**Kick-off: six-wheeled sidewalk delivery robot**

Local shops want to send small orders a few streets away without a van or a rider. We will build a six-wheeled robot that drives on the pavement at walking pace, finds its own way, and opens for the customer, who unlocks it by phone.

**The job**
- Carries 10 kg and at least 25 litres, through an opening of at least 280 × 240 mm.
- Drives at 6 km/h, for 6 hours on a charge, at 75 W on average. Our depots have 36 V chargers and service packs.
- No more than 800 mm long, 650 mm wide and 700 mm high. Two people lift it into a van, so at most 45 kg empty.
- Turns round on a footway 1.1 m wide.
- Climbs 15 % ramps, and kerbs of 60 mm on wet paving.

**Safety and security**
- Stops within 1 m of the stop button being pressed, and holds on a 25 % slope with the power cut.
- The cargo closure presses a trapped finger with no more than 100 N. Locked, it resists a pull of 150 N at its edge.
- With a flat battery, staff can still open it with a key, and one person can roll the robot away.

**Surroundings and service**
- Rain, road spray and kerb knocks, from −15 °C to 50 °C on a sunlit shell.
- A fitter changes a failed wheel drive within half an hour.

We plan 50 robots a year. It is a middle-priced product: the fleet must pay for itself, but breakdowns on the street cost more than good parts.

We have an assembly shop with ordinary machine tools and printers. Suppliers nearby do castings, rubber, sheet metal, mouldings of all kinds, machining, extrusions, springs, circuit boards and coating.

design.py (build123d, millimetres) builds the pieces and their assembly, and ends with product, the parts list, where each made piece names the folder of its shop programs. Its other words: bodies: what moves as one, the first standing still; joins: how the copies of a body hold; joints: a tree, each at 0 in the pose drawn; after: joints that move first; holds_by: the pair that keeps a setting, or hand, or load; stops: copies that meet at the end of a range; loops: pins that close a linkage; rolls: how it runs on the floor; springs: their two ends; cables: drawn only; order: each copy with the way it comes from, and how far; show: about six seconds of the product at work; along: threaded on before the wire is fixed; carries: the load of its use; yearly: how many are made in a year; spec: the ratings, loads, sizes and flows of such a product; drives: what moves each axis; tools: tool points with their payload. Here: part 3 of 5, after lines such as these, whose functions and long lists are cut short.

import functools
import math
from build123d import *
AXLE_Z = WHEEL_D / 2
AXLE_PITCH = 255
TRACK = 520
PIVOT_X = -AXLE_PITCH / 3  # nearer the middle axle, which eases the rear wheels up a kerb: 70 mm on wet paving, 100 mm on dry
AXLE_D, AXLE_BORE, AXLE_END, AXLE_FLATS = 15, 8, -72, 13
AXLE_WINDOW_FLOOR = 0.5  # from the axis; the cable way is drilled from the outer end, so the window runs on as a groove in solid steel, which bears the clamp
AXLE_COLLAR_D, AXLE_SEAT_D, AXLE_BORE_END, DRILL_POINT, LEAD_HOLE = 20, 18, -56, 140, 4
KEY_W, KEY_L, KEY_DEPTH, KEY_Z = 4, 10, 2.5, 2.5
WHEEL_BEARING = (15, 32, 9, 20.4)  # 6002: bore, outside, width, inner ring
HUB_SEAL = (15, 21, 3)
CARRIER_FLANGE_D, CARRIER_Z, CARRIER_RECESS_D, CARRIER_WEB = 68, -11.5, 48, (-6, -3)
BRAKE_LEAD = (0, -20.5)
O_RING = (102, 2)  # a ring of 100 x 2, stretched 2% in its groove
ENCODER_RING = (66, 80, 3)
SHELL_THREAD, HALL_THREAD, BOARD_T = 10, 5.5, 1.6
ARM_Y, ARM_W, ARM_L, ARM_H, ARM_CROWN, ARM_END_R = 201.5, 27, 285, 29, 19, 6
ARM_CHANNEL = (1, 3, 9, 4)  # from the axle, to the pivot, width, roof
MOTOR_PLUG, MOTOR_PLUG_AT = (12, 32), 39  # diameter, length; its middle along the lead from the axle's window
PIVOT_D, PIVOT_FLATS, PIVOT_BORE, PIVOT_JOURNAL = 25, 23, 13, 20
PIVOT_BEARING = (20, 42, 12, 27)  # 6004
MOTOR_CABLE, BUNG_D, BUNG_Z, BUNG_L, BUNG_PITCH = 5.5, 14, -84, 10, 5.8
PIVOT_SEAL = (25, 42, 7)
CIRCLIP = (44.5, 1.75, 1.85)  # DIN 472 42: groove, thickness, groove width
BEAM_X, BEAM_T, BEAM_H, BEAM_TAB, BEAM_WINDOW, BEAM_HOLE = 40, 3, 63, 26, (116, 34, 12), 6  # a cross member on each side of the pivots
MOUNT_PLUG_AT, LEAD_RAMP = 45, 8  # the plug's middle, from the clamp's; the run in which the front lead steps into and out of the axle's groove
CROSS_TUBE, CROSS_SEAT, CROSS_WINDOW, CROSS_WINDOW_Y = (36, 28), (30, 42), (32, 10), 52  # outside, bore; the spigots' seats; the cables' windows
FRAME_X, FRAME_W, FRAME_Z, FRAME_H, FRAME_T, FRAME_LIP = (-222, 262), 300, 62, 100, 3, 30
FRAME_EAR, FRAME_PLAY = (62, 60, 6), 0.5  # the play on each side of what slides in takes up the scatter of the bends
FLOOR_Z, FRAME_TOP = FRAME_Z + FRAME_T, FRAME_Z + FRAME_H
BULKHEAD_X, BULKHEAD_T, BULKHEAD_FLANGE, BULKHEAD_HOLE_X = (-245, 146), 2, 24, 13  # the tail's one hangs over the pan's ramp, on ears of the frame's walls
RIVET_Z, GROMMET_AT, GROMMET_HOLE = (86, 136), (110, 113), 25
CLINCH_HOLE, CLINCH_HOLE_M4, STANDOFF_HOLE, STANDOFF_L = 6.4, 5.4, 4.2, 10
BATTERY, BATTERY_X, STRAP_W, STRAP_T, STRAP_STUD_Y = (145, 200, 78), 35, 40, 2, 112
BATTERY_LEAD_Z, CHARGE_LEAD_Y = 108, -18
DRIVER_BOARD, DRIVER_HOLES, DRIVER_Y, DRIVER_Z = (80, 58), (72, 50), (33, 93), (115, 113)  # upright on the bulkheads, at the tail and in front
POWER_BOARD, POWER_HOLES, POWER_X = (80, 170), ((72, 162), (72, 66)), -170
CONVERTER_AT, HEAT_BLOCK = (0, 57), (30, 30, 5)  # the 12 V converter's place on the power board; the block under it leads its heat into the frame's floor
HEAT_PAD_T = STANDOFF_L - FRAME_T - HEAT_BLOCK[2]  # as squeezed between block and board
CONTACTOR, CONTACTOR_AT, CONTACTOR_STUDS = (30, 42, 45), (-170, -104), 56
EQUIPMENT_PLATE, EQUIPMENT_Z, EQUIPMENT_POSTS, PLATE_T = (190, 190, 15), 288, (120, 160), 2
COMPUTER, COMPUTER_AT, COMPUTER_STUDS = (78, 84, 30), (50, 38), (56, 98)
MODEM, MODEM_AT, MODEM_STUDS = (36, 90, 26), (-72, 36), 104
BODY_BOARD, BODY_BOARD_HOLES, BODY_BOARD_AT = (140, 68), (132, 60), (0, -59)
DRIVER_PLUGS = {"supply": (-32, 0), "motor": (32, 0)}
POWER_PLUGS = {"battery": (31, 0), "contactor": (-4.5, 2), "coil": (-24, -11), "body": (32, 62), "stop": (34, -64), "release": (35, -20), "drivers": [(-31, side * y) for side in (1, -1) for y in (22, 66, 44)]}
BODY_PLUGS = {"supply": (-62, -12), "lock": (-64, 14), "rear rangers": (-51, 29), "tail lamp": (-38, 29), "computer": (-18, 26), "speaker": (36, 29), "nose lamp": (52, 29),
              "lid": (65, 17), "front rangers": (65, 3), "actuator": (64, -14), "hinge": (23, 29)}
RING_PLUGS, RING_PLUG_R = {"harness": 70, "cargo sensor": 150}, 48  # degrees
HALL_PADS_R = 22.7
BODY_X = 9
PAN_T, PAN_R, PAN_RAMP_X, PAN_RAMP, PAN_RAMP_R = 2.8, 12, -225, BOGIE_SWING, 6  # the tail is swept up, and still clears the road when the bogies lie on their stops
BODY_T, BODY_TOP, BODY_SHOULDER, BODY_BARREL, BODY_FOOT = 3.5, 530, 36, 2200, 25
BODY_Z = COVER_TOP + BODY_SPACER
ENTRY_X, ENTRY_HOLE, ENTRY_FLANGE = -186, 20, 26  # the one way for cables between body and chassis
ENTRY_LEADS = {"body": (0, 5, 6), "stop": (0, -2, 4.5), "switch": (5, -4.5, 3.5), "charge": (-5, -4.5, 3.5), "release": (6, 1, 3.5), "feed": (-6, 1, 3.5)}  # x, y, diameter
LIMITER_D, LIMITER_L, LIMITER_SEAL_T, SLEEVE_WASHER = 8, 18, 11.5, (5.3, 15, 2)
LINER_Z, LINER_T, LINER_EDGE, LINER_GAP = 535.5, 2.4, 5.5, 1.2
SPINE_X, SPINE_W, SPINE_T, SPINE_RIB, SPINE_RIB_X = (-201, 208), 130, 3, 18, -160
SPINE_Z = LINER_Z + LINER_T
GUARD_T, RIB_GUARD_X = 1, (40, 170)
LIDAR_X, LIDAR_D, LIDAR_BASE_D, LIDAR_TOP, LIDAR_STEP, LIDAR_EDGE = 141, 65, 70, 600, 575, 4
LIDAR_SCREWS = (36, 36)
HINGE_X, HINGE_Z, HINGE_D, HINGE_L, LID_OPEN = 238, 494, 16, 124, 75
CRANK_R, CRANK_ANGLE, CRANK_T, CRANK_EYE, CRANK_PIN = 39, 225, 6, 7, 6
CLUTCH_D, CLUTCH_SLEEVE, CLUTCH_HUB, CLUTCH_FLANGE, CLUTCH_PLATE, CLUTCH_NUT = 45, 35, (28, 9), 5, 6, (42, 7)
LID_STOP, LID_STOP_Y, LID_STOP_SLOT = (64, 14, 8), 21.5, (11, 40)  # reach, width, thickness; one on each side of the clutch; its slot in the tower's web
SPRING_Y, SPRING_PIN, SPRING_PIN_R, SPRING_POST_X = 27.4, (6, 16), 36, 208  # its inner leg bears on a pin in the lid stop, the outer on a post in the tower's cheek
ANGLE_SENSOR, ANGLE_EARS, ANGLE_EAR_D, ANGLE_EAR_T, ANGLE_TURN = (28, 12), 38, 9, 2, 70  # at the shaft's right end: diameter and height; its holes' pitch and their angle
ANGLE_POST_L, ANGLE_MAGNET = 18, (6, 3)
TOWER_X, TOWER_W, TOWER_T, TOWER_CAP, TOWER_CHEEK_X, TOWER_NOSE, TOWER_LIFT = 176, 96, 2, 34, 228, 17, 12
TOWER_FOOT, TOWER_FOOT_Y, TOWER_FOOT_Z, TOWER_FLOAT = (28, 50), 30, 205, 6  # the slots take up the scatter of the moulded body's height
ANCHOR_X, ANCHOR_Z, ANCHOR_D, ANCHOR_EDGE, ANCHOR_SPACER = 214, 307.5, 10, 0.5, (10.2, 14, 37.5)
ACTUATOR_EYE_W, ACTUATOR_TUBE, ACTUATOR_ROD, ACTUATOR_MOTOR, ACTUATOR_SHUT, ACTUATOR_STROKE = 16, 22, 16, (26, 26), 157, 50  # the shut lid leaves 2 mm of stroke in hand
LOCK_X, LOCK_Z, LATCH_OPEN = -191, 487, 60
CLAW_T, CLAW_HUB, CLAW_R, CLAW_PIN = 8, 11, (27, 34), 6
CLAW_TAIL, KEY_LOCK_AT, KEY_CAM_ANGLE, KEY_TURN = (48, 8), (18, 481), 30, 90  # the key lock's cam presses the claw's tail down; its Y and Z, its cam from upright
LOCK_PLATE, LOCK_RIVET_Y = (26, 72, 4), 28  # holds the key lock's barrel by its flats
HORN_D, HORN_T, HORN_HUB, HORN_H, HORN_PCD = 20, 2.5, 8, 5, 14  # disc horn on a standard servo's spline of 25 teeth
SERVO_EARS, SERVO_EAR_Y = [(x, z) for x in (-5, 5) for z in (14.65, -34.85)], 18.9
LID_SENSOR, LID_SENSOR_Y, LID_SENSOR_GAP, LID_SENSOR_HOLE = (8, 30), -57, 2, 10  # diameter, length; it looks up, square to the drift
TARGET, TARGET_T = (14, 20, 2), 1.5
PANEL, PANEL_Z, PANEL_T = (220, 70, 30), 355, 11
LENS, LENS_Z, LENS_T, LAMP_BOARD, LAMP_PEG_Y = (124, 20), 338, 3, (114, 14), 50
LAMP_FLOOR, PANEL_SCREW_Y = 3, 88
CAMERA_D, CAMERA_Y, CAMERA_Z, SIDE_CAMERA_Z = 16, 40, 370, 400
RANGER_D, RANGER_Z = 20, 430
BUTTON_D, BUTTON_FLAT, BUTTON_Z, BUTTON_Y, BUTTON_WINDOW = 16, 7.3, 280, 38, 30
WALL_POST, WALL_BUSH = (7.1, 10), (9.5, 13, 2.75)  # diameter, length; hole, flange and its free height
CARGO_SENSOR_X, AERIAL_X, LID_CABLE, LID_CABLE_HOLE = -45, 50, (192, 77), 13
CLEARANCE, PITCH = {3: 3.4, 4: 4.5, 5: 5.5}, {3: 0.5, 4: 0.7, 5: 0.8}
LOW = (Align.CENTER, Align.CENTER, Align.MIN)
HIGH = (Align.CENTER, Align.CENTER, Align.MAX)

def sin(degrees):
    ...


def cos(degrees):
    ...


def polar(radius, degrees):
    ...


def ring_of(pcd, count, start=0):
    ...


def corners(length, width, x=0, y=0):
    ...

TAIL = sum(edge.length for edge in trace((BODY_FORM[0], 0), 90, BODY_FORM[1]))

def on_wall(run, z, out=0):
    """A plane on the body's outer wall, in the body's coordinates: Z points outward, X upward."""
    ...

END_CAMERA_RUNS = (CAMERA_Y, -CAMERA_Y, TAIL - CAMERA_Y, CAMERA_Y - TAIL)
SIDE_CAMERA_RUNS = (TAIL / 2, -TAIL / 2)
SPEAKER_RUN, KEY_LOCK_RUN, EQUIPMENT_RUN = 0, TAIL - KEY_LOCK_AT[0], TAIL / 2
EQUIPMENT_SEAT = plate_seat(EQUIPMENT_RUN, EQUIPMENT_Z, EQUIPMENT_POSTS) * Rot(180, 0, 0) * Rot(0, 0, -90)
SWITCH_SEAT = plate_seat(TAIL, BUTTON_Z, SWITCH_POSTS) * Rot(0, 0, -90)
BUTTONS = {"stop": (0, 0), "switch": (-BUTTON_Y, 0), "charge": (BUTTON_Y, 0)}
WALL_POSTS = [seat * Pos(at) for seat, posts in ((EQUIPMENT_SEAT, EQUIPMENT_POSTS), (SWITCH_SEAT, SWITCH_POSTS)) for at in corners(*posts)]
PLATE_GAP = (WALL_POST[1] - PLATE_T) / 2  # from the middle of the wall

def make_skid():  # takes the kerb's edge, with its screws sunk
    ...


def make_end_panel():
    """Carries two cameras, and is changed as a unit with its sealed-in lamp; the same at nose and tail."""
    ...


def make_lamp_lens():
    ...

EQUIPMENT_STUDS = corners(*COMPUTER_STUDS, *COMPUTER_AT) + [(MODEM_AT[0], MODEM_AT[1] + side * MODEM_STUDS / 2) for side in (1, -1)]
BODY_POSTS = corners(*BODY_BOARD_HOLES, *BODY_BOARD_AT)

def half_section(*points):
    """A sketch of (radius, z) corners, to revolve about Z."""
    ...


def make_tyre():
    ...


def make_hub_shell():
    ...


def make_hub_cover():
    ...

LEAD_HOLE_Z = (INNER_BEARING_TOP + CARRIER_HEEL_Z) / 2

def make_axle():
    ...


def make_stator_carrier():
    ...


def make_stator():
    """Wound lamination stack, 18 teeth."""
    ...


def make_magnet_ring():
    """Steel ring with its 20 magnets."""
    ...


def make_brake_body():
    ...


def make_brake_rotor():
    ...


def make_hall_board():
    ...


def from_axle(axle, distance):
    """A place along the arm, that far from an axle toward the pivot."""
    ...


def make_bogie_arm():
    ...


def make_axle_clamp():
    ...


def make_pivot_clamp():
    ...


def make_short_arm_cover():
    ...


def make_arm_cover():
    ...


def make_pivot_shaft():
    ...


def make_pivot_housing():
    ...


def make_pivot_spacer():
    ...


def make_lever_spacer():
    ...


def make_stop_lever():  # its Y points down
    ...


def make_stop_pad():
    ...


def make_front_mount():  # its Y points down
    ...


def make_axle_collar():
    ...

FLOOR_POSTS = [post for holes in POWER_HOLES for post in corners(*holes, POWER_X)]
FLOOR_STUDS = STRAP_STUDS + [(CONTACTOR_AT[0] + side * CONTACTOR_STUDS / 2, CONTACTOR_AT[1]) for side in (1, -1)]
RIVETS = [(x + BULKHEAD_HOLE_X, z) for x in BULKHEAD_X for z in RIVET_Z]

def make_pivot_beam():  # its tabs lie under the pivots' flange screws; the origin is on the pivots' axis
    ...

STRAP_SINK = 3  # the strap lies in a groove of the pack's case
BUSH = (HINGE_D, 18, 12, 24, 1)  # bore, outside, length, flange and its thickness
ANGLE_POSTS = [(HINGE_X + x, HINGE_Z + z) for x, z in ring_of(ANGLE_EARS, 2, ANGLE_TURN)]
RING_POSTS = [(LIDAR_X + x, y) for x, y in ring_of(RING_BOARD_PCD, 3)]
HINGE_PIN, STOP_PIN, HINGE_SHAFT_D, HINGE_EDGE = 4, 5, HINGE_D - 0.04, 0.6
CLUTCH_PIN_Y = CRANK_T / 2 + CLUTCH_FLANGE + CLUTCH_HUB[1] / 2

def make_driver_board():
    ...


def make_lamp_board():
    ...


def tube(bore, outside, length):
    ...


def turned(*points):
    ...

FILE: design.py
def make_clinch_nut(size, hole, outside):
    return turned((size / 2, -0.9), (hole / 2, -0.9), (hole / 2, 0), (outside / 2, 0), (outside / 2, 2), (size / 2, 2))


def make_pin(diameter, length):
    return turned((0, 0), (diameter / 2 - 0.4, 0), (diameter / 2, 0.5), (diameter / 2, length - 0.5), (diameter / 2 - 0.4, length), (0, length))


def make_grommet(bore, hole, flange, panel, lip=2):
    return turned((bore / 2, -lip), (flange / 2, -lip), (flange / 2, 0), (hole / 2, 0), (hole / 2, panel), (flange / 2, panel), (flange / 2, panel + lip), (bore / 2, panel + lip))


def make_wall_bush():
    """One goes into each side of the wall."""
    bore, (hole, flange, height), neck = WALL_POST[0] / 2, WALL_BUSH, BODY_T / 2 - 0.25
    return turned((bore, -neck), (hole / 2, -neck), (hole / 2, 0), (flange / 2, 0), (flange / 2, height), (bore, height))


def make_cable_entry():
    """Split, so that it goes round leads that have their plugs."""
    neck, flange = ENTRY_HOLE / 2, ENTRY_FLANGE / 2
    blank = turned((0, -3), (neck - 0.5, -3), (neck + 0.8, 0), (neck, 0), (neck, BODY_T), (flange, BODY_T), (flange, BODY_T + 2), (0, BODY_T + 2))
    with BuildPart() as entry:
        add(blank)
        for x, y, diameter in ENTRY_LEADS.values():
            with Locations((x, y)):
                Hole(diameter / 2)
    return entry.part


def make_motor_plug():
    """Plug and socket, mated."""
    radius, end = MOTOR_PLUG[0] / 2, MOTOR_PLUG[1] / 2
    half = [(radius - 0.5, 0), (radius, 0.5), (radius, end - 3), (radius - 2, end), (0, end)]
    return turned(*[(r, -z) for r, z in half[:0:-1]], *half)


CLUTCH_END = CRANK_T / 2 + CLUTCH_PLATE + CLUTCH_NUT[1]


def make_clutch_hub():
    """Hub, flange with its lining, and threaded sleeve."""
    face, back = -CRANK_T / 2, -CRANK_T / 2 - CLUTCH_FLANGE
    bore, hub, end = HINGE_D / 2, CLUTCH_HUB[0] / 2, back - CLUTCH_HUB[1]
    with BuildPart() as part:
        revolve(half_section((bore, end), (hub, end), (hub, back), (CLUTCH_D / 2, back), (CLUTCH_D / 2, face), (CLUTCH_SLEEVE / 2, face), (CLUTCH_SLEEVE / 2, CLUTCH_END), (bore, CLUTCH_END)), axis=Axis.Z)
        with Locations(Location((0, 0, -CLUTCH_PIN_Y), (0, 90, 0))):
            Cylinder(HINGE_PIN / 2, CLUTCH_D, mode=Mode.SUBTRACT)
    return part.part


def make_clutch_nut():
    """Lining, pressure plate, disc spring and the locked nut that sets it."""
    face, back = CRANK_T / 2, CRANK_T / 2 + CLUTCH_PLATE
    return turned((CLUTCH_SLEEVE / 2, face), (CLUTCH_D / 2, face), (CLUTCH_D / 2, back), (CLUTCH_NUT[0] / 2, back), (CLUTCH_NUT[0] / 2, CLUTCH_END), (CLUTCH_SLEEVE / 2, CLUTCH_END))


KEY_LOCK = (16, 13.5, 25)  # barrel: thread, across its flats, length
KEY_LOCK_HEAD, KEY_LOCK_PLUG, KEY_LOCK_NUT = (19, 2), 11, (19, 2.5)
KEY_CAM, KEY_CAM_Z = (30, 13, 2), -KEY_LOCK[2] - 0.2


def make_key_lock_barrel():
    thread, flats, length = KEY_LOCK
    with BuildPart() as barrel:
        Cylinder(thread / 2, length, align=HIGH)
        Box(thread, flats, length, align=HIGH, mode=Mode.INTERSECT)
        Cylinder(KEY_LOCK_HEAD[0] / 2, KEY_LOCK_HEAD[1], align=LOW)
        chamfer(barrel.edges().group_by(Axis.Z)[-1], 0.8)
        Hole(KEY_LOCK_PLUG / 2 + 0.05)
    return barrel.part


def make_key_lock_plug():
    with BuildPart() as plug:
        with Locations((0, 0, KEY_LOCK_HEAD[1])):
            Cylinder(KEY_LOCK_PLUG / 2, KEY_LOCK_HEAD[1] - KEY_CAM_Z, align=HIGH)
            Box(6.8, 2.3, 16.5, align=HIGH, mode=Mode.SUBTRACT)  # keyway
        with Locations((0, 0, KEY_CAM_Z)):
            Cylinder(2, 7, align=LOW, mode=Mode.SUBTRACT)
    return plug.part


def make_key_lock_cam():
    """With its screw; the square that drives it is not drawn"""
    reach, width, thickness = KEY_CAM
    with BuildPart() as cam:
        with BuildSketch(Plane.XY.offset(KEY_CAM_Z)):
            Circle(width / 2)
            with BuildSketch() as blade:
                Rectangle(reach, width, align=(Align.MIN, Align.CENTER))
                fillet(blade.vertices().group_by(Axis.X)[-1], 3)
        extrude(amount=-thickness)
        with BuildSketch(Plane.XY.offset(KEY_CAM_Z - thickness)):
            RegularPolygon(3.5, 6, major_radius=False)
        extrude(amount=-3)
        with Locations((0, 0, KEY_CAM_Z)):
            Cylinder(2, 6, align=LOW)
    return cam.part


def make_angle_sensor():
    """Its underside faces the magnet."""
    with BuildPart() as sensor:
        with BuildSketch():
            SlotCenterToCenter(ANGLE_EARS, ANGLE_EAR_D)
            with Locations(ring_of(ANGLE_EARS, 2)):
                Circle(CLEARANCE[3] / 2, mode=Mode.SUBTRACT)
        extrude(amount=ANGLE_EAR_T)
        Cylinder(ANGLE_SENSOR[0] / 2, ANGLE_SENSOR[1], align=LOW)
        fillet(sensor.edges().sort_by(Axis.Z)[-1], 1.5)
    return sensor.part


def make_rib_guard():
    """The origin lies on the rib's edge."""
    length = RIB_GUARD_X[1] - RIB_GUARD_X[0]
    with BuildPart() as guard:
        with Locations((0, 0, GUARD_T)):
            Box(length, SPINE_T + 2 * GUARD_T, 7, align=HIGH)
        Box(length, SPINE_T, 7, align=HIGH, mode=Mode.SUBTRACT)
    return guard.part


def make_servo_horn():
    """In the servo's coordinates."""
    spline = make_hobby_servo_output()
    with BuildPart() as horn:
        with Locations((0, 0, HORN_FACE)):
            Cylinder(HORN_D / 2, HORN_T, align=HIGH)
            Cylinder(HORN_HUB / 2, HORN_H, align=HIGH)
        add(spline, mode=Mode.SUBTRACT)
        with Locations((0, 0), *ring_of(HORN_PCD, 2, 90)):
            Hole(1.6, 2 * HORN_FACE)
    return horn.part


def make_bush():
    bore, outside, length, flange, lip = BUSH
    return turned((bore / 2, lip), (flange / 2, lip), (flange / 2, 0), (outside / 2, 0), (outside / 2, lip - length + 0.8), (outside / 2 - 0.3, lip - length), (bore / 2, lip - length))


def make_bearing_rings(bore, outside, width, inner):
    return tube(bore, inner, width), tube(inner + 0.3, outside, width)


def make_shaft_seal(bore, outside, width):
    return turned((bore / 2, 0.5 * width), (bore / 2 + 1, 0), (outside / 2, 0), (outside / 2, width), (outside / 2 - 1, width), (outside / 2 - 1, 0.3 * width), (bore / 2 + 1.2, 0.3 * width), (bore / 2 + 1.2, 0.8 * width), (bore / 2, 0.7 * width))


def make_o_ring(bore, cord):
    with BuildPart() as ring:
        Torus((bore + cord) / 2, cord / 2)
    return ring.part


def make_key():
    with BuildPart() as key:
        with BuildSketch():
            SlotOverall(KEY_L, KEY_W)
        extrude(amount=KEY_W)
    return key.part


def make_open_ring(bore, outside, thickness, gap):
    with BuildPart() as ring:
        add(tube(bore, outside, thickness))
        with Locations((0, -outside / 2)):
            Box(gap, outside, 4 * thickness, mode=Mode.SUBTRACT)
    return ring.part


def make_battery():
    with BuildPart() as pack:
        with BuildSketch(Plane.YZ):
            RectangleRounded(*BATTERY[1:], 3, align=(Align.CENTER, Align.MIN))
        extrude(amount=BATTERY[0] / 2, both=True)
        with BuildSketch(Plane.YZ):
            Rectangle(*BATTERY[1:], align=(Align.CENTER, Align.MIN))
            RectangleRounded(BATTERY[1], BATTERY[2] - STRAP_SINK, 3, align=(Align.CENTER, Align.MIN), mode=Mode.SUBTRACT)
        extrude(amount=STRAP_W / 2 + 0.3, both=True, mode=Mode.SUBTRACT)
    return pack.part


def box_with_ears(size, studs):
    with BuildPart() as unit:
        with BuildSketch():
            RectangleRounded(size[0], 2 * max(y for _, y in studs) + 12, 4)
            with Locations(studs):
                Circle(CLEARANCE[4] / 2, mode=Mode.SUBTRACT)
        extrude(amount=2)
        with BuildSketch():
            RectangleRounded(*size[:2], 4)
        extrude(amount=size[2])
    return unit.part


def make_computer():
    case = box_with_ears(COMPUTER, corners(*COMPUTER_STUDS))
    with BuildPart() as computer:
        add(case)
        with Locations((0, 0, COMPUTER[2])):
            with GridLocations(7, 0, 10, 1):
                Box(4.5, 2 * COMPUTER[1], 20, mode=Mode.SUBTRACT)  # fins
    return computer.part


def make_modem():
    return box_with_ears(MODEM, [(0, MODEM_STUDS / 2), (0, -MODEM_STUDS / 2)])


def make_contactor():
    return box_with_ears(CONTACTOR, [(0, CONTACTOR_STUDS / 2), (0, -CONTACTOR_STUDS / 2)])


def make_heat_pad():
    with BuildPart() as pad:
        Box(*HEAT_BLOCK[:2], HEAT_PAD_T, align=LOW)
    return pad.part


LIDAR_Z = SPINE_Z + SPINE_T


def make_lidar():
    with BuildPart() as lidar:
        Cylinder(LIDAR_BASE_D / 2, LIDAR_STEP - LIDAR_Z, align=LOW)
        fillet(lidar.edges().sort_by(Axis.Z)[-1], 2)
        Cylinder(LIDAR_D / 2, LIDAR_TOP - LIDAR_Z, align=LOW)
        fillet(lidar.edges().sort_by(Axis.Z)[-1], LIDAR_EDGE)
        with Locations(corners(*LIDAR_SCREWS)):
            Cylinder(1.5, 7, align=LOW, mode=Mode.SUBTRACT)
    return lidar.part


CAMERA_L, RANGER_L, BUTTON_L, CARGO_SENSOR_L = 26, 16, 28, 16


def make_camera():
    return turned((0, 1.5), (4, 2), (5, 1), (7, 1), (7.5, 3), (10, 3), (11, 2), (11, 0), (CAMERA_D / 2, 0), (CAMERA_D / 2, -CAMERA_L), (0, -CAMERA_L))


def make_ranger():
    return turned((0, 1.6), (7.5, 1.6), (7.5, 1), (8, 1), (8, 1.8), (11, 1.8), (12, 1), (12, 0), (RANGER_D / 2, 0),
                  (RANGER_D / 2, -BODY_T - 0.1), (RANGER_D / 2 + 0.6, -BODY_T - 0.1), (RANGER_D / 2 - 0.5, -9), (RANGER_D / 2 - 0.5, -RANGER_L), (0, -RANGER_L))


def make_speaker():
    return turned((0, 7), (5, 7), (5, 9), (7, 9), (7, 7), (10, 7), (10, 9), (12, 9), (12, 7), (15, 7), (15, 10), (17, 10), (19, 8), (19, 1), (11, 0), (BUTTON_D / 2, 0), (BUTTON_D / 2, -14), (0, -14))


def keyed(fitting):
    """With the flat on its barrel that keeps it from turning in the switch plate."""
    with BuildPart() as part:
        add(fitting)
        with Locations((0, BUTTON_FLAT)):
            Box(BUTTON_D, BUTTON_D, BUTTON_L, align=(Align.CENTER, Align.MIN, Align.MAX), mode=Mode.SUBTRACT)
    return part.part


def make_main_switch():
    return keyed(turned((0, 3), (6, 3), (6, 1.5), (6.5, 1.5), (6.5, 2), (8.5, 2), (9.5, 1), (9.5, 0), (BUTTON_D / 2, 0), (BUTTON_D / 2, -BUTTON_L), (0, -BUTTON_L)))


def make_charge_socket():
    return keyed(turned((0, 9), (8, 9), (9, 8), (9, 2), (10, 2), (10, 0), (BUTTON_D / 2, 0), (BUTTON_D / 2, -16), (0, -16)))


def make_cargo_sensor():
    return turned((0, 2), (9, 2), (10, 1), (10, 0), (BUTTON_D / 2, 0), (BUTTON_D / 2, -CARGO_SENSOR_L), (0, -CARGO_SENSOR_L))


def make_aerial():
    with BuildPart() as aerial:
        with BuildSketch():
            RectangleRounded(22, 60, 5)
        extrude(amount=12)
    return aerial.part


def make_actuator_case():
    """The origin is the rear eye; the rod runs along Z."""
    motor, offset = ACTUATOR_MOTOR
    with BuildPart() as case:
        with BuildSketch(Plane.XY.offset(12)):
            with Locations((0, offset / 2)):
                SlotCenterToCenter(offset, motor + 2, rotation=90)
        extrude(amount=22)
        with Locations((0, 0, 12)):
            Cylinder(ACTUATOR_TUBE / 2, ACTUATOR_SHUT - 42, align=LOW)
            with Locations((0, offset)):
                Cylinder(motor / 2, 66, align=LOW)
        with BuildSketch(Plane.XZ):
            SlotCenterPoint((0, 3), (0, 0), 18)
            with Locations((0, 8)):
                Rectangle(18, 10)
            Circle(ANCHOR_D / 2 + 0.05, mode=Mode.SUBTRACT)
        extrude(amount=ACTUATOR_EYE_W / 2, both=True)
        with Locations((0, 0, 39)):
            Cylinder(ACTUATOR_ROD / 2 + 0.1, ACTUATOR_SHUT, align=LOW, mode=Mode.SUBTRACT)
    return case.part


def make_actuator_rod():
    """The origin is the pin of its fork."""
    with BuildPart() as rod:
        with Locations((0, 0, 7)):
            Cylinder(ACTUATOR_ROD / 2, ACTUATOR_SHUT - 32, align=HIGH)
        with Locations((0, 0, -25)):
            Box(20, CRANK_T + 0.4, 40, align=LOW, mode=Mode.SUBTRACT)
        with Locations(Rotation(90, 0, 0)):
            Cylinder(CRANK_PIN / 2 + 0.05, 20, mode=Mode.SUBTRACT)
    return rod.part


EMERGENCY_STOP_D = 16  # threaded body in the hole
EMERGENCY_STOP_COLLAR = 20  # collar diameter
EMERGENCY_STOP_COLLAR_H = 5  # collar height
EMERGENCY_STOP_HEAD = 30  # mushroom head diameter
EMERGENCY_STOP_HEAD_H = 14  # head height
EMERGENCY_STOP_RISE = 27  # head's top above the panel, without a key
EMERGENCY_STOP_TRAVEL = 4  # travel to the latch
EMERGENCY_STOP_KEY_D = 0  # lock barrel in the head, 0 for twist release
EMERGENCY_STOP_PANEL = 2  # panel thickness that it is drawn for
EMERGENCY_STOP_MAX_PANEL = 3.5  # thickest panel
EMERGENCY_STOP_NUT = 20  # fixing ring diameter
EMERGENCY_STOP_NUT_H = 4  # fixing ring height
EMERGENCY_STOP_DEEP = 28  # depth behind the panel's front, without solder tabs
EMERGENCY_STOP_BLOCK_W = 8.8  # width of one contact block
EMERGENCY_STOP_BLOCK_L = 17.8  # length of the contact blocks
EMERGENCY_STOP_BLOCKS = 2  # contact blocks side by side
EMERGENCY_STOP_SCREW = 0  # head of a terminal screw, turned from behind (0: solder tabs)
EMERGENCY_STOP_TERM_W = 2.8  # solder tab's width (0: screw terminals)
EMERGENCY_STOP_TERM_T = 0.5  # solder tab's thickness
EMERGENCY_STOP_TERM_L = 6  # solder tab's length


def make_emergency_stop_body():
    with BuildPart() as body:
        Cylinder(EMERGENCY_STOP_COLLAR / 2, EMERGENCY_STOP_COLLAR_H, align=(Align.CENTER, Align.CENTER, Align.MIN))
        fillet(body.edges().group_by(Axis.Z)[-1], 1.2)
        Cylinder(EMERGENCY_STOP_D / 2, EMERGENCY_STOP_MAX_PANEL + EMERGENCY_STOP_NUT_H + 2, rotation=(180, 0, 0), align=(Align.CENTER, Align.CENTER, Align.MIN))
        with Locations((0, 0, EMERGENCY_STOP_COLLAR_H)):
            Cylinder(0.41 * EMERGENCY_STOP_D + 0.15, 2 * EMERGENCY_STOP_TRAVEL + 2, mode=Mode.SUBTRACT)  # the head's stem slides here
    return keyed(body.part)


def make_emergency_stop_head():
    with BuildPart() as head:
        with Locations((0, 0, EMERGENCY_STOP_RISE - EMERGENCY_STOP_HEAD_H / 2)):
            Cylinder(EMERGENCY_STOP_HEAD / 2, EMERGENCY_STOP_HEAD_H)
        fillet(head.edges().group_by(Axis.Z)[-1], 0.5 * EMERGENCY_STOP_HEAD_H)
        fillet(head.edges().group_by(Axis.Z)[0], 1.5)
        with Locations((0, 0, EMERGENCY_STOP_COLLAR_H - 0.8)):
            Cylinder(0.41 * EMERGENCY_STOP_D, EMERGENCY_STOP_RISE - EMERGENCY_STOP_COLLAR_H - 2, align=(Align.CENTER, Align.CENTER, Align.MIN))
        if EMERGENCY_STOP_KEY_D:
            with Locations((0, 0, EMERGENCY_STOP_RISE - 1)):
                Cylinder(EMERGENCY_STOP_KEY_D / 2, 5, align=(Align.CENTER, Align.CENTER, Align.MIN))
            with Locations((0, 0, EMERGENCY_STOP_RISE + 4)):
                Box(2, 0.55 * EMERGENCY_STOP_KEY_D, 6, mode=Mode.SUBTRACT)  # keyway
        else:
            with BuildSketch(Plane.XY.offset(EMERGENCY_STOP_RISE)):  # arrows that show the way to turn
                for a in (0, 120, 240):
                    SlotArc(CenterArc((0, 0), 0.19 * EMERGENCY_STOP_HEAD, a, 60), 0.035 * EMERGENCY_STOP_HEAD)
                    with Locations(Location((0.19 * EMERGENCY_STOP_HEAD * math.cos(math.radians(a)), 0.19 * EMERGENCY_STOP_HEAD * math.sin(math.radians(a)), 0), (0, 0, a + 30))):
                        RegularPolygon(0.07 * EMERGENCY_STOP_HEAD, 3)
            extrude(amount=-0.7, mode=Mode.SUBTRACT)
    return head.part


def make_emergency_stop_nut():
    with BuildPart() as nut:
        with Locations((0, 0, -EMERGENCY_STOP_PANEL - EMERGENCY_STOP_NUT_H / 2)):
            Cylinder(EMERGENCY_STOP_NUT / 2, EMERGENCY_STOP_NUT_H)
            with PolarLocations(EMERGENCY_STOP_NUT / 2, 12):
                Cylinder(0.05 * EMERGENCY_STOP_NUT, EMERGENCY_STOP_NUT_H, mode=Mode.SUBTRACT)
            Cylinder(EMERGENCY_STOP_D / 2, EMERGENCY_STOP_NUT_H, mode=Mode.SUBTRACT)
    return nut.part


def make_emergency_stop_contacts():
    top = -EMERGENCY_STOP_MAX_PANEL - EMERGENCY_STOP_NUT_H - 2
    with BuildPart() as contacts:
        with Locations((0, 0, top - 3)):
            Box(EMERGENCY_STOP_COLLAR, EMERGENCY_STOP_COLLAR, 6)  # coupling on the body's end
        fillet(contacts.edges().filter_by(Axis.Z), 2)
        with Locations((0, 0, (top - 6 - EMERGENCY_STOP_DEEP) / 2)):
            with GridLocations(EMERGENCY_STOP_BLOCK_W, 0, EMERGENCY_STOP_BLOCKS, 1):
                Box(EMERGENCY_STOP_BLOCK_W - 0.3, EMERGENCY_STOP_BLOCK_L, EMERGENCY_STOP_DEEP + top - 6)
        if EMERGENCY_STOP_SCREW:
            with GridLocations(EMERGENCY_STOP_BLOCK_W, EMERGENCY_STOP_BLOCK_L, EMERGENCY_STOP_BLOCKS, 2):
                with Locations((0, 0, 8 - EMERGENCY_STOP_DEEP)):
                    Box(4.5, 12, 4.5, mode=Mode.SUBTRACT)  # the wire goes in at the block's end
            with GridLocations(EMERGENCY_STOP_BLOCK_W, EMERGENCY_STOP_BLOCK_L - 10, EMERGENCY_STOP_BLOCKS, 2):
                with Locations((0, 0, -EMERGENCY_STOP_DEEP)):
                    Cylinder(EMERGENCY_STOP_SCREW / 2 + 0.5, 6, mode=Mode.SUBTRACT)
                with Locations((0, 0, 2.2 - EMERGENCY_STOP_DEEP)):
                    Cylinder(EMERGENCY_STOP_SCREW / 2, 2.4)  # terminal screw, sunk
                with Locations((0, 0, 1 - EMERGENCY_STOP_DEEP)):
                    Box(EMERGENCY_STOP_SCREW, 1, 1.6, mode=Mode.SUBTRACT)
        else:
            with Locations((0, 0, -EMERGENCY_STOP_DEEP - EMERGENCY_STOP_TERM_L / 2)):
                with GridLocations(EMERGENCY_STOP_BLOCK_W, EMERGENCY_STOP_BLOCK_L - 1.6 * EMERGENCY_STOP_TERM_W, EMERGENCY_STOP_BLOCKS, 2):
                    Box(EMERGENCY_STOP_TERM_W, EMERGENCY_STOP_TERM_T, EMERGENCY_STOP_TERM_L)
    return contacts.part


HOBBY_SERVO_CL = 40.4  # case length
HOBBY_SERVO_W = 20  # case width
HOBBY_SERVO_EARS = 54.5  # length over the ears
HOBBY_SERVO_ET = 2.5  # ear thickness
HOBBY_SERVO_HX = 49.5  # pitch of the ear holes along the case
HOBBY_SERVO_HY = 10  # pitch of the ear holes across the case; 0 if one hole an ear
HOBBY_SERVO_HOLE = 4.4  # ear hole
HOBBY_SERVO_UP = 10  # case top above the ears' underside
HOBBY_SERVO_DOWN = 26.7  # case bottom below the ears' underside
HOBBY_SERVO_AX = 10.1  # output's axis from the nearer end of the case
HOBBY_SERVO_BOSS = 13  # collar round the output, diameter
HOBBY_SERVO_BH = 1.6  # collar's height
HOBBY_SERVO_GEAR = 10  # second round cover beside the collar, diameter
HOBBY_SERVO_SPLINE = 5.9  # output spline's outer diameter
HOBBY_SERVO_TEETH = 25  # spline teeth
HOBBY_SERVO_SH = 3.8  # spline's height above the collar
HOBBY_SERVO_SCREW = 3  # horn screw's thread
HOBBY_SERVO_WIRE = 1.3  # width of one wire in the flat lead


def make_hobby_servo_case():
    mid = HOBBY_SERVO_AX - HOBBY_SERVO_CL / 2
    with BuildPart() as case:
        with Locations((mid, 0, (HOBBY_SERVO_UP - HOBBY_SERVO_DOWN) / 2)):
            Box(HOBBY_SERVO_CL, HOBBY_SERVO_W, HOBBY_SERVO_UP + HOBBY_SERVO_DOWN)
        fillet(case.edges().filter_by(Axis.Z), HOBBY_SERVO_W * 0.05)
        for z in (HOBBY_SERVO_UP - 0.28 * (HOBBY_SERVO_UP + HOBBY_SERVO_DOWN) * 0.5, 0.25 * HOBBY_SERVO_UP - 0.75 * HOBBY_SERVO_DOWN):  # seams between lid, middle and floor
            with BuildSketch(Plane.XY.offset(z)):
                with Locations((mid, 0)):
                    Rectangle(HOBBY_SERVO_CL + 1, HOBBY_SERVO_W + 1)
                    Rectangle(HOBBY_SERVO_CL - 0.5, HOBBY_SERVO_W - 0.5, mode=Mode.SUBTRACT)
            extrude(amount=0.25, mode=Mode.SUBTRACT)
        with BuildSketch():
            with Locations((mid, 0)):
                RectangleRounded(HOBBY_SERVO_EARS, HOBBY_SERVO_W, HOBBY_SERVO_W * 0.08)
                with Locations(*[(x, y) for x in (-HOBBY_SERVO_HX / 2, HOBBY_SERVO_HX / 2) for y in (-HOBBY_SERVO_HY / 2, HOBBY_SERVO_HY / 2)]):
                    Circle(HOBBY_SERVO_HOLE / 2, mode=Mode.SUBTRACT)
        extrude(amount=HOBBY_SERVO_ET)
        with Locations((0, 0, HOBBY_SERVO_UP + HOBBY_SERVO_BH / 2)):
            Cylinder(HOBBY_SERVO_BOSS / 2, HOBBY_SERVO_BH)
        with Locations((-HOBBY_SERVO_BOSS / 2 - HOBBY_SERVO_GEAR * 0.15, 0, HOBBY_SERVO_UP + HOBBY_SERVO_BH / 2)):
            Cylinder(HOBBY_SERVO_GEAR / 2, HOBBY_SERVO_BH)
        with Locations((0, 0, HOBBY_SERVO_UP + HOBBY_SERVO_BH)):
            Hole(HOBBY_SERVO_SPLINE / 2 + 0.2, 2)
        with Locations((HOBBY_SERVO_AX, 0, 4 - HOBBY_SERVO_DOWN)):
            Box(3, 3 * HOBBY_SERVO_WIRE + 0.6, HOBBY_SERVO_WIRE + 0.6, mode=Mode.SUBTRACT)  # where the lead comes out
    return case.part


def make_hobby_servo_output():
    low, top = HOBBY_SERVO_UP + HOBBY_SERVO_BH - 2, HOBBY_SERVO_UP + HOBBY_SERVO_BH + HOBBY_SERVO_SH
    with BuildPart() as output:
        with Locations((0, 0, (low + top) / 2)):
            Cylinder(HOBBY_SERVO_SPLINE / 2, top - low)
        with Locations((0, 0, top - HOBBY_SERVO_SH / 2 + 0.2)):
            with PolarLocations(HOBBY_SERVO_SPLINE / 2, HOBBY_SERVO_TEETH):
                Box(0.1 * HOBBY_SERVO_SPLINE, 1.3 * HOBBY_SERVO_SPLINE / HOBBY_SERVO_TEETH, HOBBY_SERVO_SH - 0.4, mode=Mode.SUBTRACT)  # between the teeth
        with Locations((0, 0, top)):
            Hole(HOBBY_SERVO_SCREW / 2, HOBBY_SERVO_SH + 1)
    return output.part


BLIND_RIVET_D = 4  # body diameter
BLIND_RIVET_GRIP = FRAME_T + FRAME_PLAY + BULKHEAD_T  # stack that it is set in
BLIND_RIVET_HEAD = 8.4  # head diameter
BLIND_RIVET_RIM = 0.59  # thickness of the head's rim, over the sheet
BLIND_RIVET_CROWN = 1.7  # height of the head over the sheet
BLIND_RIVET_SINK = 0.0  # depth of the 120 degree countersink, 0 for a dome head
BLIND_RIVET_BULB = 5.8  # diameter of the set blind end
BLIND_RIVET_MANDREL = 2.45  # mandrel diameter


def make_blind_rivet_body():
    bore, back = BLIND_RIVET_MANDREL / 2, -BLIND_RIVET_GRIP
    with BuildPart() as body:
        with BuildSketch(Plane.XZ):
            with BuildLine():
                Polyline((BLIND_RIVET_HEAD / 2, BLIND_RIVET_RIM), (BLIND_RIVET_HEAD / 2, 0), (BLIND_RIVET_D / 2, -BLIND_RIVET_SINK), (BLIND_RIVET_D / 2, back))
                Spline((BLIND_RIVET_D / 2, back), (BLIND_RIVET_BULB / 2, back - 0.4 * BLIND_RIVET_D), (0.54 * BLIND_RIVET_D, back - BLIND_RIVET_D), tangents=((1, 0), (-0.2, -1)))  # swollen by the mandrel
                Polyline((0.54 * BLIND_RIVET_D, back - BLIND_RIVET_D), (bore, back - BLIND_RIVET_D), (bore, BLIND_RIVET_CROWN))
                ThreePointArc((bore, BLIND_RIVET_CROWN), (0.32 * BLIND_RIVET_HEAD, BLIND_RIVET_RIM + 0.72 * (BLIND_RIVET_CROWN - BLIND_RIVET_RIM)), (BLIND_RIVET_HEAD / 2, BLIND_RIVET_RIM))
            make_face()
        revolve(axis=Axis.Z)
    return body.part


def make_blind_rivet_mandrel():
    top, tail = 0.3 * BLIND_RIVET_CROWN, -BLIND_RIVET_GRIP - BLIND_RIVET_D
    with BuildPart() as mandrel:
        with Locations((0, 0, (top + tail) / 2)):
            Cylinder(BLIND_RIVET_MANDREL / 2, top - tail)  # broken off inside the head
        with Locations((0, 0, tail - 0.2 * BLIND_RIVET_D)):
            Cylinder(0.46 * BLIND_RIVET_D, 0.4 * BLIND_RIVET_D)
        fillet(mandrel.edges().group_by(Axis.Z)[0], 0.25 * BLIND_RIVET_D)
    return mandrel.part


# ---------------------------------------------------------------- Where the copies stand

SIDES = (1, -1)  # left, right
FLIP = Rot(180, 0, 0)
WHEELS = [(f"{name} {place} wheel", x, side) for name, side in zip(("left", "right"), SIDES) for place, x in (("front", AXLE_PITCH), ("middle", 0), ("rear", -AXLE_PITCH))]
BOGIES = {1: "left bogie", -1: "right bogie"}
CARRIERS = ["frame" if x > 0 else BOGIES[side] for _, x, side in WHEELS]


def outward(x, y, z, side, forward=None):
    """Z points outward on that side; unless X is turned forward or back, Y points down."""
    return Plane((x, side * y, z), (forward or side, 0, 0), (0, side, 0)).location


def side_view(x, y, z):
    """X points forward and Y up."""
    return Plane((x, y, z), (1, 0, 0), (0, -1, 0)).location


def each(places, *inner):
    return [place * at for place in places for at in inner]


def flat(points, z, turn=Rot(0, 0, 0)):
    return [Pos(x, y, z) * turn for x, y in points]


hubs = [outward(x, TRACK / 2, AXLE_Z, side) for _, x, side in WHEELS]
axles = [outward(x, TRACK / 2, AXLE_Z, side, 1 if x < PIVOT_X else -1) for _, x, side in WHEELS]  # each cable window faces the pivot
pivots = [outward(PIVOT_X, FRAME_W / 2, AXLE_Z, side) for side in SIDES]
mounts = [outward(AXLE_PITCH, FRAME_W / 2, AXLE_Z, side) for side in SIDES]
rivets = [outward(x, FRAME_W / 2, z, side) for side in SIDES for x, z in RIVETS]
arms = [Pos(PIVOT_X, side * ARM_Y, AXLE_Z) for side in SIDES]
axle_clamps = [Pos(x, side * ARM_Y, AXLE_Z - AXLE_FLATS / 2) for _, x, side in WHEELS]
pivot_clamps = each(arms, Pos(0, 0, -PIVOT_FLATS / 2))
arm_covers = each(arms, Pos(0, 0, -ARM_H / 2))
motor_plugs = [outward(x, ARM_Y - MOUNT_PLUG_AT, AXLE_Z, side) if x > 0 else Pos(PIVOT_X + from_axle(x - PIVOT_X, MOTOR_PLUG_AT), side * ARM_Y, AXLE_Z) * Rot(0, math.copysign(90, x - PIVOT_X), 0)
               for _, x, side in WHEELS]  # Z points to the wheel
SKID_Z = FRAME_Z - PAN_T
body_at = Pos(BODY_X, 0, BODY_Z)
ends = [body_at, body_at * Rot(0, 0, 180)]
lamps = each(ends, on_wall(0, LENS_Z, LAMP_FLOOR).location)
POST_TOP = FRAME_Z + STANDOFF_L
drivers = [Plane((BULKHEAD_X[k] + STANDOFF_L, side * y, DRIVER_Z[k]), (0, 0, 1), (1, 0, 0)).location for side in SIDES for k, y in ((1, DRIVER_Y[0]), (0, DRIVER_Y[0]), (0, DRIVER_Y[1]))]  # in the order of the wheels
power_board_at = Pos(POWER_X, 0, POST_TOP)
contactor_at = Pos(*CONTACTOR_AT, FLOOR_Z) * Rot(0, 0, 90)
equipment_at, switches_at = (body_at * seat * Pos(0, 0, PLATE_GAP) for seat in (EQUIPMENT_SEAT, SWITCH_SEAT))
wall_posts = each([body_at], *WALL_POSTS)
body_board_at = equipment_at * Pos(*BODY_BOARD_AT, STANDOFF_L)
studs = flat(FLOOR_STUDS, FRAME_Z) + each([equipment_at], *flat(EQUIPMENT_STUDS, 0))
stud_nuts = flat(FLOOR_STUDS, FLOOR_Z + STRAP_T) + each([equipment_at], *flat(EQUIPMENT_STUDS, PLATE_T + 2))
ring_board_at = Pos(LIDAR_X, 0, SPINE_Z + STANDOFF_L)
board_posts = each(drivers, *flat(corners(*DRIVER_HOLES), -STANDOFF_L)) + flat(FLOOR_POSTS, FRAME_Z) + each([equipment_at], *flat(BODY_POSTS, 0)) + flat(RING_POSTS, SPINE_Z)
foot_screws = [Pos(TOWER_X - TOWER_T, side * TOWER_FOOT_Y, TOWER_FOOT_Z) * Rot(0, -90, 0) for side in SIDES]
hinge_at = side_view(HINGE_X, 0, HINGE_Z)
lid_stops = [side_view(HINGE_X, side * LID_STOP_Y, HINGE_Z) * Rot(0, 0, LID_OPEN) for side in SIDES]
spring_pins = [at * Pos(-SPRING_PIN_R, 0, side * LID_STOP[2] / 2) * Rot(90 + 90 * side, 0, 0) for at, side in zip(lid_stops, SIDES)]
springs_at = [side_view(HINGE_X, side * SPRING_Y, HINGE_Z) for side in SIDES]

angle_posts = [outward(x, TOWER_W / 2 - TOWER_T, z, -1) for x, z in ANGLE_POSTS]
angle_sensor_at = side_view(HINGE_X, TOWER_T - TOWER_W / 2 - ANGLE_POST_L, HINGE_Z) * Rot(0, 0, ANGLE_TURN)
PIN_X, PIN_Z = HINGE_X + CRANK_R * cos(CRANK_ANGLE), HINGE_Z + CRANK_R * sin(CRANK_ANGLE)
PUSH = Vector(PIN_X - ANCHOR_X, 0, PIN_Z - ANCHOR_Z).normalized()
LEAN = Rot(0, math.degrees(math.asin(PUSH.X)), 0)
actuator_at = Pos(ANCHOR_X, 0, ANCHOR_Z) * LEAN
servo_face = side_view(LOCK_X, SERVO_EAR_Y + HOBBY_SERVO_ET, LOCK_Z)
servo_at = servo_face * Rot(0, 0, 90)
sensor_at = Pos(LOCK_X, LID_SENSOR_Y, LINER_Z - TARGET_T - LID_SENSOR_GAP) * FLIP
HORN_FACE = SERVO_EAR_Y + HOBBY_SERVO_ET - CLAW_T / 2


def wall(run, z, out=0):
    return body_at * on_wall(run, z, out).location


CAMERA_SEATS = [(run, CAMERA_Z, PANEL_T) for run in END_CAMERA_RUNS] + [(run, SIDE_CAMERA_Z, 0) for run in SIDE_CAMERA_RUNS]
NUT_SEATS = [(run, z) for run, z, _ in CAMERA_SEATS] + [(SPEAKER_RUN, BUTTON_Z)]
buttons = {name: switches_at * Pos(*at, PLATE_T) for name, at in BUTTONS.items()}
stop_at = buttons["stop"]
key_lock_at = wall(KEY_LOCK_RUN, KEY_LOCK_AT[1])
key_plug_at = key_lock_at * Rot(0, 0, -KEY_CAM_ANGLE)
rivets += [key_lock_at * Pos(0, side * LOCK_RIVET_Y) for side in SIDES]


# ---------------------------------------------------------------- Cables

def spot(place, x=0, y=0, z=0):
    return (place * Pos(x, y, z)).position


def cable(d, *stretches, finish="black rubber"):
    """A cable along the corners of each (body, corner, corner, ...), bent at a little over three diameters' radius."""
    way = [(body, Vector(point)) for body, *points in stretches for point in points]
    legs = [(b - a).normalized() for (_, a), (_, b) in zip(way, way[1:])]
    through = [(*way[0], legs[0])]
    for (body, corner), before, after in zip(way[1:], legs, legs[1:]):
        reach = 3.1 * d * math.tan(math.radians(before.get_angle(after)) / 2)
        through += [(body, corner - before * reach, before), (body, corner + after * reach, after)] if reach > 2 else [(body, corner, (before + after).normalized())]
    through.append((*way[-1], legs[-1]))
    return {"d": d, "finish": finish, "through": [[body, [round(v, 2) for v in at], [round(v, 3) for v in heading]] for body, at, heading in through]}


def plug(board, at, rise):
    """The corner above a board's socket, and the socket."""
    return spot(board, *at, rise), spot(board, *at, BOARD_T)


def lane(start, end, z, depth, end_z=None):
    """Corners along the inside of the body's wall."""
    steps, rise = max(round(abs(end - start) / 45), 1), 0 if end_z is None else end_z - z
    return [spot(wall(start + (end - start) * k / steps, z + rise * k / steps, -depth)) for k in range(steps + 1)]


def motor_cables():
    cables = []
    for (_, x, side), body, axle, inline, driver in zip(WHEELS, CARRIERS, axles, motor_plugs, drivers):
        start, socket = spot(axle, z=-17), plug(driver, DRIVER_PLUGS["motor"], 50)
        near, far = (spot(inline, z=way * MOTOR_PLUG[1] / 2) for way in (1, -1))
        if body == "frame":
            window, rise, (high, low) = side * (CROSS_WINDOW_Y - 4), AXLE_WINDOW_FLOOR + MOTOR_CABLE / 2, (AXLE_BORE_END + 2.5, AXLE_END - 3.5)
            in_groove = [spot(axle, out, 0, z) for out, z in ((0, high + LEAD_RAMP), (rise, high), (rise, low), (0, low - LEAD_RAMP))]
            cables += [cable(MOTOR_CABLE, (body, start, *in_groove, near)), cable(MOTOR_CABLE, (body, far, (x, window, AXLE_Z), (x, window, socket[0].Z), *socket))]
        else:
            beside, turn = PIVOT_X + math.copysign(BUNG_PITCH / 2, x - PIVOT_X), side * (36 if x > PIVOT_X else 44)
            swing = (ARM_CHANNEL[2] - MOTOR_CABLE) / 2  # each bend keeps to the channel's far wall
            cables += [cable(MOTOR_CABLE, (body, start, (x, side * (ARM_Y - swing), AXLE_Z), near)),
                       cable(MOTOR_CABLE, (body, far, (beside, side * (ARM_Y + swing), AXLE_Z), (beside, side * 80, AXLE_Z)), ("frame", (beside, turn, AXLE_Z), (PIVOT_X - BEAM_X - 10, turn, AXLE_Z), *socket))]
        for d, finish, *points in (
                (2, "yellow plastic", (-0.4, 0, -17), (-0.4, 0, LEAD_HOLE_Z), (-11, 0, LEAD_HOLE_Z - 0.3), (-19, 0, -9.5), (-36, 0, -9.5)),  # the three phases, drawn as one lead
                (1.5, "grey plastic", (1.2, 0.8, -17), (1.2, 0.8, LEAD_HOLE_Z), (12, 0.8, LEAD_HOLE_Z), (HALL_PADS_R, 0.8, -6.8), (HALL_PADS_R, 0.8, CARRIER_Z)),  # Hall board
                (1.5, "red plastic", (1.2, -0.8, -17), (1.2, -0.8, LEAD_HOLE_Z), (18, -0.8, LEAD_HOLE_Z), (11, -15, -8), (*BRAKE_LEAD, -8), (*BRAKE_LEAD, CARRIER_WEB[1]))):
            cables.append(cable(d, (body, *[spot(axle, *point) for point in points]), finish=finish))
    return cables


FORE, AFT = EQUIPMENT_RUN - 165, EQUIPMENT_RUN + 165  # where the looms leave the wall for the equipment plate
PLATE_EDGE, PORT_Z, MODEM_GAP_X = 120, PLATE_T + 9, -22


def on_plate(x, y, z):
    return spot(equipment_at, x, y, z)


def to_body_board(name, run, z, depth, rise=13):
    """Along the wall to the nearer edge of the plate, and in to a socket."""
    x, y = BODY_PLUGS[name]
    edge = spot(body_board_at, math.copysign(PLATE_EDGE, x), y, rise)
    return *lane(run, FORE if x > 0 else AFT, z, depth, edge.Z + 10), edge, *plug(body_board_at, (x, y), rise)


def computer_port(way, y):
    return on_plate(COMPUTER_AT[0] + way * COMPUTER[0] / 2, y, PORT_Z)


def to_computer_front(y, run, z, depth):
    return *lane(run, FORE, z, depth, EQUIPMENT_Z + y + 10), on_plate(PLATE_EDGE + 6, y, PORT_Z), computer_port(1, y)


def to_computer_rear(y):
    """From above, between modem and computer."""
    return on_plate(MODEM_GAP_X, y, PORT_Z), computer_port(-1, y)


def base_cables():
    def power(name, z, dx=0, dy=0):
        return plug(power_board_at, (POWER_PLUGS[name][0] + dx, POWER_PLUGS[name][1] + dy), z - POST_TOP)

    def entry(name, z):
        return ENTRY_X + ENTRY_LEADS[name][0], ENTRY_LEADS[name][1], z
    pack, (y, z) = BATTERY_X - BATTERY[0] / 2, GROMMET_AT
    cables = [cable(4, ("frame", (pack, side * 3.6, BATTERY_LEAD_Z), *power("battery", BATTERY_LEAD_Z, dy=side * 3.6)), finish=finish) for side, finish in ((1, "red plastic"), (-1, "black plastic"))]
    cables += [cable(4, ("frame", *[spot(contactor_at, 0, side * 9, CONTACTOR[2] + up) for up in (0, 22)], *power("contactor", FLOOR_Z + CONTACTOR[2] + 22, -side * 3.6)), finish="red plastic") for side in SIDES]
    cables.append(cable(2.5, ("frame", *[spot(contactor_at, CONTACTOR[0] / 2 + out, 14, 36) for out in (0, 14)], *power("coil", FLOOR_Z + 36))))
    for (_, x, side), driver, outlet in zip(WHEELS, drivers, POWER_PLUGS["drivers"]):
        over, rise = {AXLE_PITCH: (142, 40), 0: (115, 45), -AXLE_PITCH: (128, 35)}[x]
        socket = plug(driver, DRIVER_PLUGS["supply"], rise)
        along = [(-150, side * y, over), (-20, side * y, over), (60, side * y, z), (socket[0].X, side * y, z)] if x > 0 else [(socket[0].X, socket[0].Y, over)]
        cables.append(cable(5, ("frame", *plug(power_board_at, outlet, over - POST_TOP)[::-1], *along, *socket)))
    cables.append(cable(ENTRY_LEADS["body"][2], ("frame", *power("body", 126)[::-1], entry("body", 126), entry("body", 222), *to_body_board("supply", TAIL - 70, 222, 30, 21))))
    for name, length, onward in (("stop", EMERGENCY_STOP_DEEP, power("stop", 136, dy=2.5)), ("switch", BUTTON_L, power("stop", 136, dy=-3)),
                                 ("charge", 16, [(-160, CHARGE_LEAD_Y, BATTERY_LEAD_Z), (pack, CHARGE_LEAD_Y, BATTERY_LEAD_Z)])):
        cables.append(cable(ENTRY_LEADS[name][2], ("frame", spot(buttons[name], z=-length), spot(buttons[name], z=-46), entry(name, 200), entry(name, 136), *onward)))
    for name, fitting, length, dy in (("release", "switch", BUTTON_L, -2.5), ("feed", "charge", 16, 2.5)):
        at = buttons[fitting] * Pos(0, 4)
        cables.append(cable(ENTRY_LEADS[name][2], ("frame", spot(at, z=-length), spot(at, z=-51), entry(name, 205), entry(name, 118), *power("release", 118, dy=dy))))
    return cables


def body_cables():
    def tail(run, z, length):
        return spot(wall(run, z, -length))
    depth, over = RANGER_L + 12, 125
    front, rear = (145, 0, -145, -TAIL / 2), (TAIL / 2, TAIL - 145, TAIL, TAIL + 145)  # two buses, from ranger to ranger
    cables = [cable(3, ("frame", tail(a, RANGER_Z, RANGER_L), *lane(a, b, RANGER_Z, depth), tail(b, RANGER_Z, RANGER_L))) for chain in (front, rear) for a, b in zip(chain, chain[1:])]
    cables += [
        cable(3, ("frame", tail(front[0], RANGER_Z, RANGER_L), *to_body_board("front rangers", front[0], RANGER_Z, depth))),
        cable(3, ("frame", tail(rear[0], RANGER_Z, RANGER_L), *lane(rear[0], rear[0] + PLATE_EDGE, RANGER_Z, depth + 6), *to_body_board("rear rangers", AFT, RANGER_Z, depth)[-3:]))]
    usb = [(tail(run, CAMERA_Z, CAMERA_L - PANEL_T), *to_computer_front(y, run, CAMERA_Z, 27)) for run, y in ((CAMERA_Y, 12), (-CAMERA_Y, 30))]
    usb += [(tail(run, CAMERA_Z, CAMERA_L - PANEL_T), *lane(run, AFT, CAMERA_Z, 30, EQUIPMENT_Z + over), on_plate(MODEM_GAP_X, over, 20), *to_computer_rear(y)) for run, y in ((TAIL - CAMERA_Y, 36), (TAIL + CAMERA_Y, 52))]
    usb += [(tail(-TAIL / 2, SIDE_CAMERA_Z, CAMERA_L), *to_computer_front(48, -TAIL / 2, SIDE_CAMERA_Z, 36)),
            (tail(TAIL / 2, SIDE_CAMERA_Z, CAMERA_L), *lane(TAIL / 2, TAIL / 2 - MODEM_GAP_X, SIDE_CAMERA_Z, 37), *to_computer_rear(68)),
            (on_plate(MODEM_AT[0] + MODEM[0] / 2, 20, PORT_Z), computer_port(-1, 20))]
    cables += [cable(3, ("frame", *points), finish="blue plastic") for points in usb]
    return cables + [
        cable(4, ("frame", *plug(body_board_at, BODY_PLUGS["computer"], 24)[::-1], on_plate(BODY_PLUGS["computer"][0], 4, PORT_Z), computer_port(-1, 4))),
        cable(2.5, ("frame", tail(0, LENS_Z, -LAMP_FLOOR), *to_body_board("nose lamp", 0, LENS_Z, 22))),
        cable(2.5, ("frame", tail(TAIL, LENS_Z, -LAMP_FLOOR), *to_body_board("tail lamp", TAIL, LENS_Z, 22, 17))),
        cable(2.5, ("frame", tail(SPEAKER_RUN, BUTTON_Z, 14), *to_body_board("speaker", SPEAKER_RUN, BUTTON_Z, 24, 17))),
        cable(3, ("frame", spot(actuator_at, 14, ACTUATOR_MOTOR[1], 23), spot(actuator_at, 26, ACTUATOR_MOTOR[1], 23), *to_body_board("actuator", 80, 310, 24))),
        cable(2, ("frame", spot(sensor_at, z=LID_SENSOR[1]), spot(sensor_at, z=LID_SENSOR[1] + 20), *to_body_board("lock", TAIL + 30, 405, 34))),
        cable(3, ("frame", *[spot(angle_sensor_at, *polar(ANGLE_SENSOR[0] / 2 + out, 270 - ANGLE_TURN), ANGLE_SENSOR[1] / 2) for out in (0, 20)], *to_body_board("hinge", -40, 410, 21, 21))),
        cable(3, ("frame", spot(servo_at, HOBBY_SERVO_AX, 0, 4 - HOBBY_SERVO_DOWN), spot(servo_at, 21, 0, 4 - HOBBY_SERVO_DOWN), spot(servo_at, 21, 0, -44), (LOCK_X, 65, 460), *to_body_board("lock", TAIL - 110, 410, 32)))]


def lid_cables():
    def by_hinge(x, dy):
        """Over the spine's rib at x, down through the liner, round with the left hinge arm, and out along the hinge's axis."""
        y = LID_CABLE[1] + dy
        return (x, y, over), (LID_CABLE[0], y, over), (LID_CABLE[0], y, 526), (HINGE_X - 54, y, HINGE_Z + 6), (HINGE_X - 48, y, HINGE_Z - 28), (HINGE_X, y, HINGE_Z + dy)
    top, low, over = SPINE_Z + STANDOFF_L + BOARD_T + 2, LIDAR_Z + 4.5, SPINE_Z + SPINE_RIB + GUARD_T + 1.8
    harness, cargo = (spot(ring_board_at, *polar(RING_PLUG_R, RING_PLUGS[name]), BOARD_T + 2) for name in ("harness", "cargo sensor"))
    lidar, corner = spot(Pos(LIDAR_X, 0, low), *polar(LIDAR_BASE_D / 2, 170)), (165, 465, 30)
    modem = [on_plate(MODEM_AT[0], MODEM_AT[1] + y, 20) for y in (135, MODEM[1] / 2)]
    return [
        cable(2.5, ("lid", (CARGO_SENSOR_X, BUTTON_D / 2, top - 3), (CARGO_SENSOR_X, 45, top), (70, 45, top), cargo)),
        cable(3.5, ("lid", harness, (harness.X, 57, over), *by_hinge(harness.X, 0)), ("frame", (HINGE_X, 112, HINGE_Z), *to_body_board("lid", *corner))),
        cable(3, ("lid", lidar, (76, 11, low), (76, 52, over), *by_hinge(76, -3.5)), ("frame", (HINGE_X, 107, HINGE_Z - 3.5), *to_computer_front(66, *corner)), finish="blue plastic"),
        cable(2.5, ("lid", (AERIAL_X, 30, low + 4), (AERIAL_X, 54, over), *by_hinge(AERIAL_X, 3.5)),
              ("frame", (HINGE_X, 117, HINGE_Z + 3.5), *lane(corner[0], EQUIPMENT_RUN + 30, *corner[1:]), *modem))]


if __name__ == "__main__":
    tyre, shell, hub_cover, axle, carrier, stator, magnets = make_tyre(), make_hub_shell(), make_hub_cover(), make_axle(), make_stator_carrier(), make_stator(), make_magnet_ring()
    brake_body, brake_rotor, hall_board, encoder_ring, o_ring, key = make_brake_body(), make_brake_rotor(), make_hall_board(), tube(*ENCODER_RING), make_o_ring(*O_RING), make_key()
    (wheel_inner, wheel_outer), (pivot_inner, pivot_outer) = make_bearing_rings(*WHEEL_BEARING), make_bearing_rings(*PIVOT_BEARING)
    hub_seal, pivot_seal, circlip = make_shaft_seal(*HUB_SEAL), make_shaft_seal(*PIVOT_SEAL), make_open_ring(36.3, CIRCLIP[0], CIRCLIP[1], 7)
    arm, arm_cover, short_cover, axle_clamp, pivot_clamp, collar, mount = make_bogie_arm(), make_arm_cover(), make_short_arm_cover(), make_axle_clamp(), make_pivot_clamp(), make_axle_collar(), make_front_mount()
    pivot_shaft, housing, spacer, lever, pad = make_pivot_shaft(), make_pivot_housing(), make_pivot_spacer(), make_stop_lever(), make_stop_pad()
    rivet, mandrel, beam, lever_spacer, motor_plug, skid = make_blind_rivet_body(), make_blind_rivet_mandrel(), make_pivot_beam(), make_lever_spacer(), make_motor_plug(), make_skid()
    limiter, limiter_seal, top_limiter, small_washer, tower_nut = tube(5.3, LIMITER_D, LIMITER_L), tube(LIMITER_D, 15, LIMITER_SEAL_T), tube(4.3, LIMITER_D, BODY_T), tube(4.3, 12, 1), make_clinch_nut(4, CLINCH_HOLE_M4, 7.9)
    wall_post, wall_bush = tube(4, *WALL_POST), make_wall_bush()
    clinch_nut, grommet, standoff, stud = make_clinch_nut(5, CLINCH_HOLE, 8.7), make_grommet(19, GROMMET_HOLE, 31, BULKHEAD_T), tube(3, STANDOFF_HOLE, STANDOFF_L), turned((0, 0), (2, 0), (2, 12), (0, 12))
    driver_board, panel, lens, lamp_board, camera, ranger = make_driver_board(), make_end_panel(), make_lamp_lens(), make_lamp_board(), make_camera(), make_ranger()
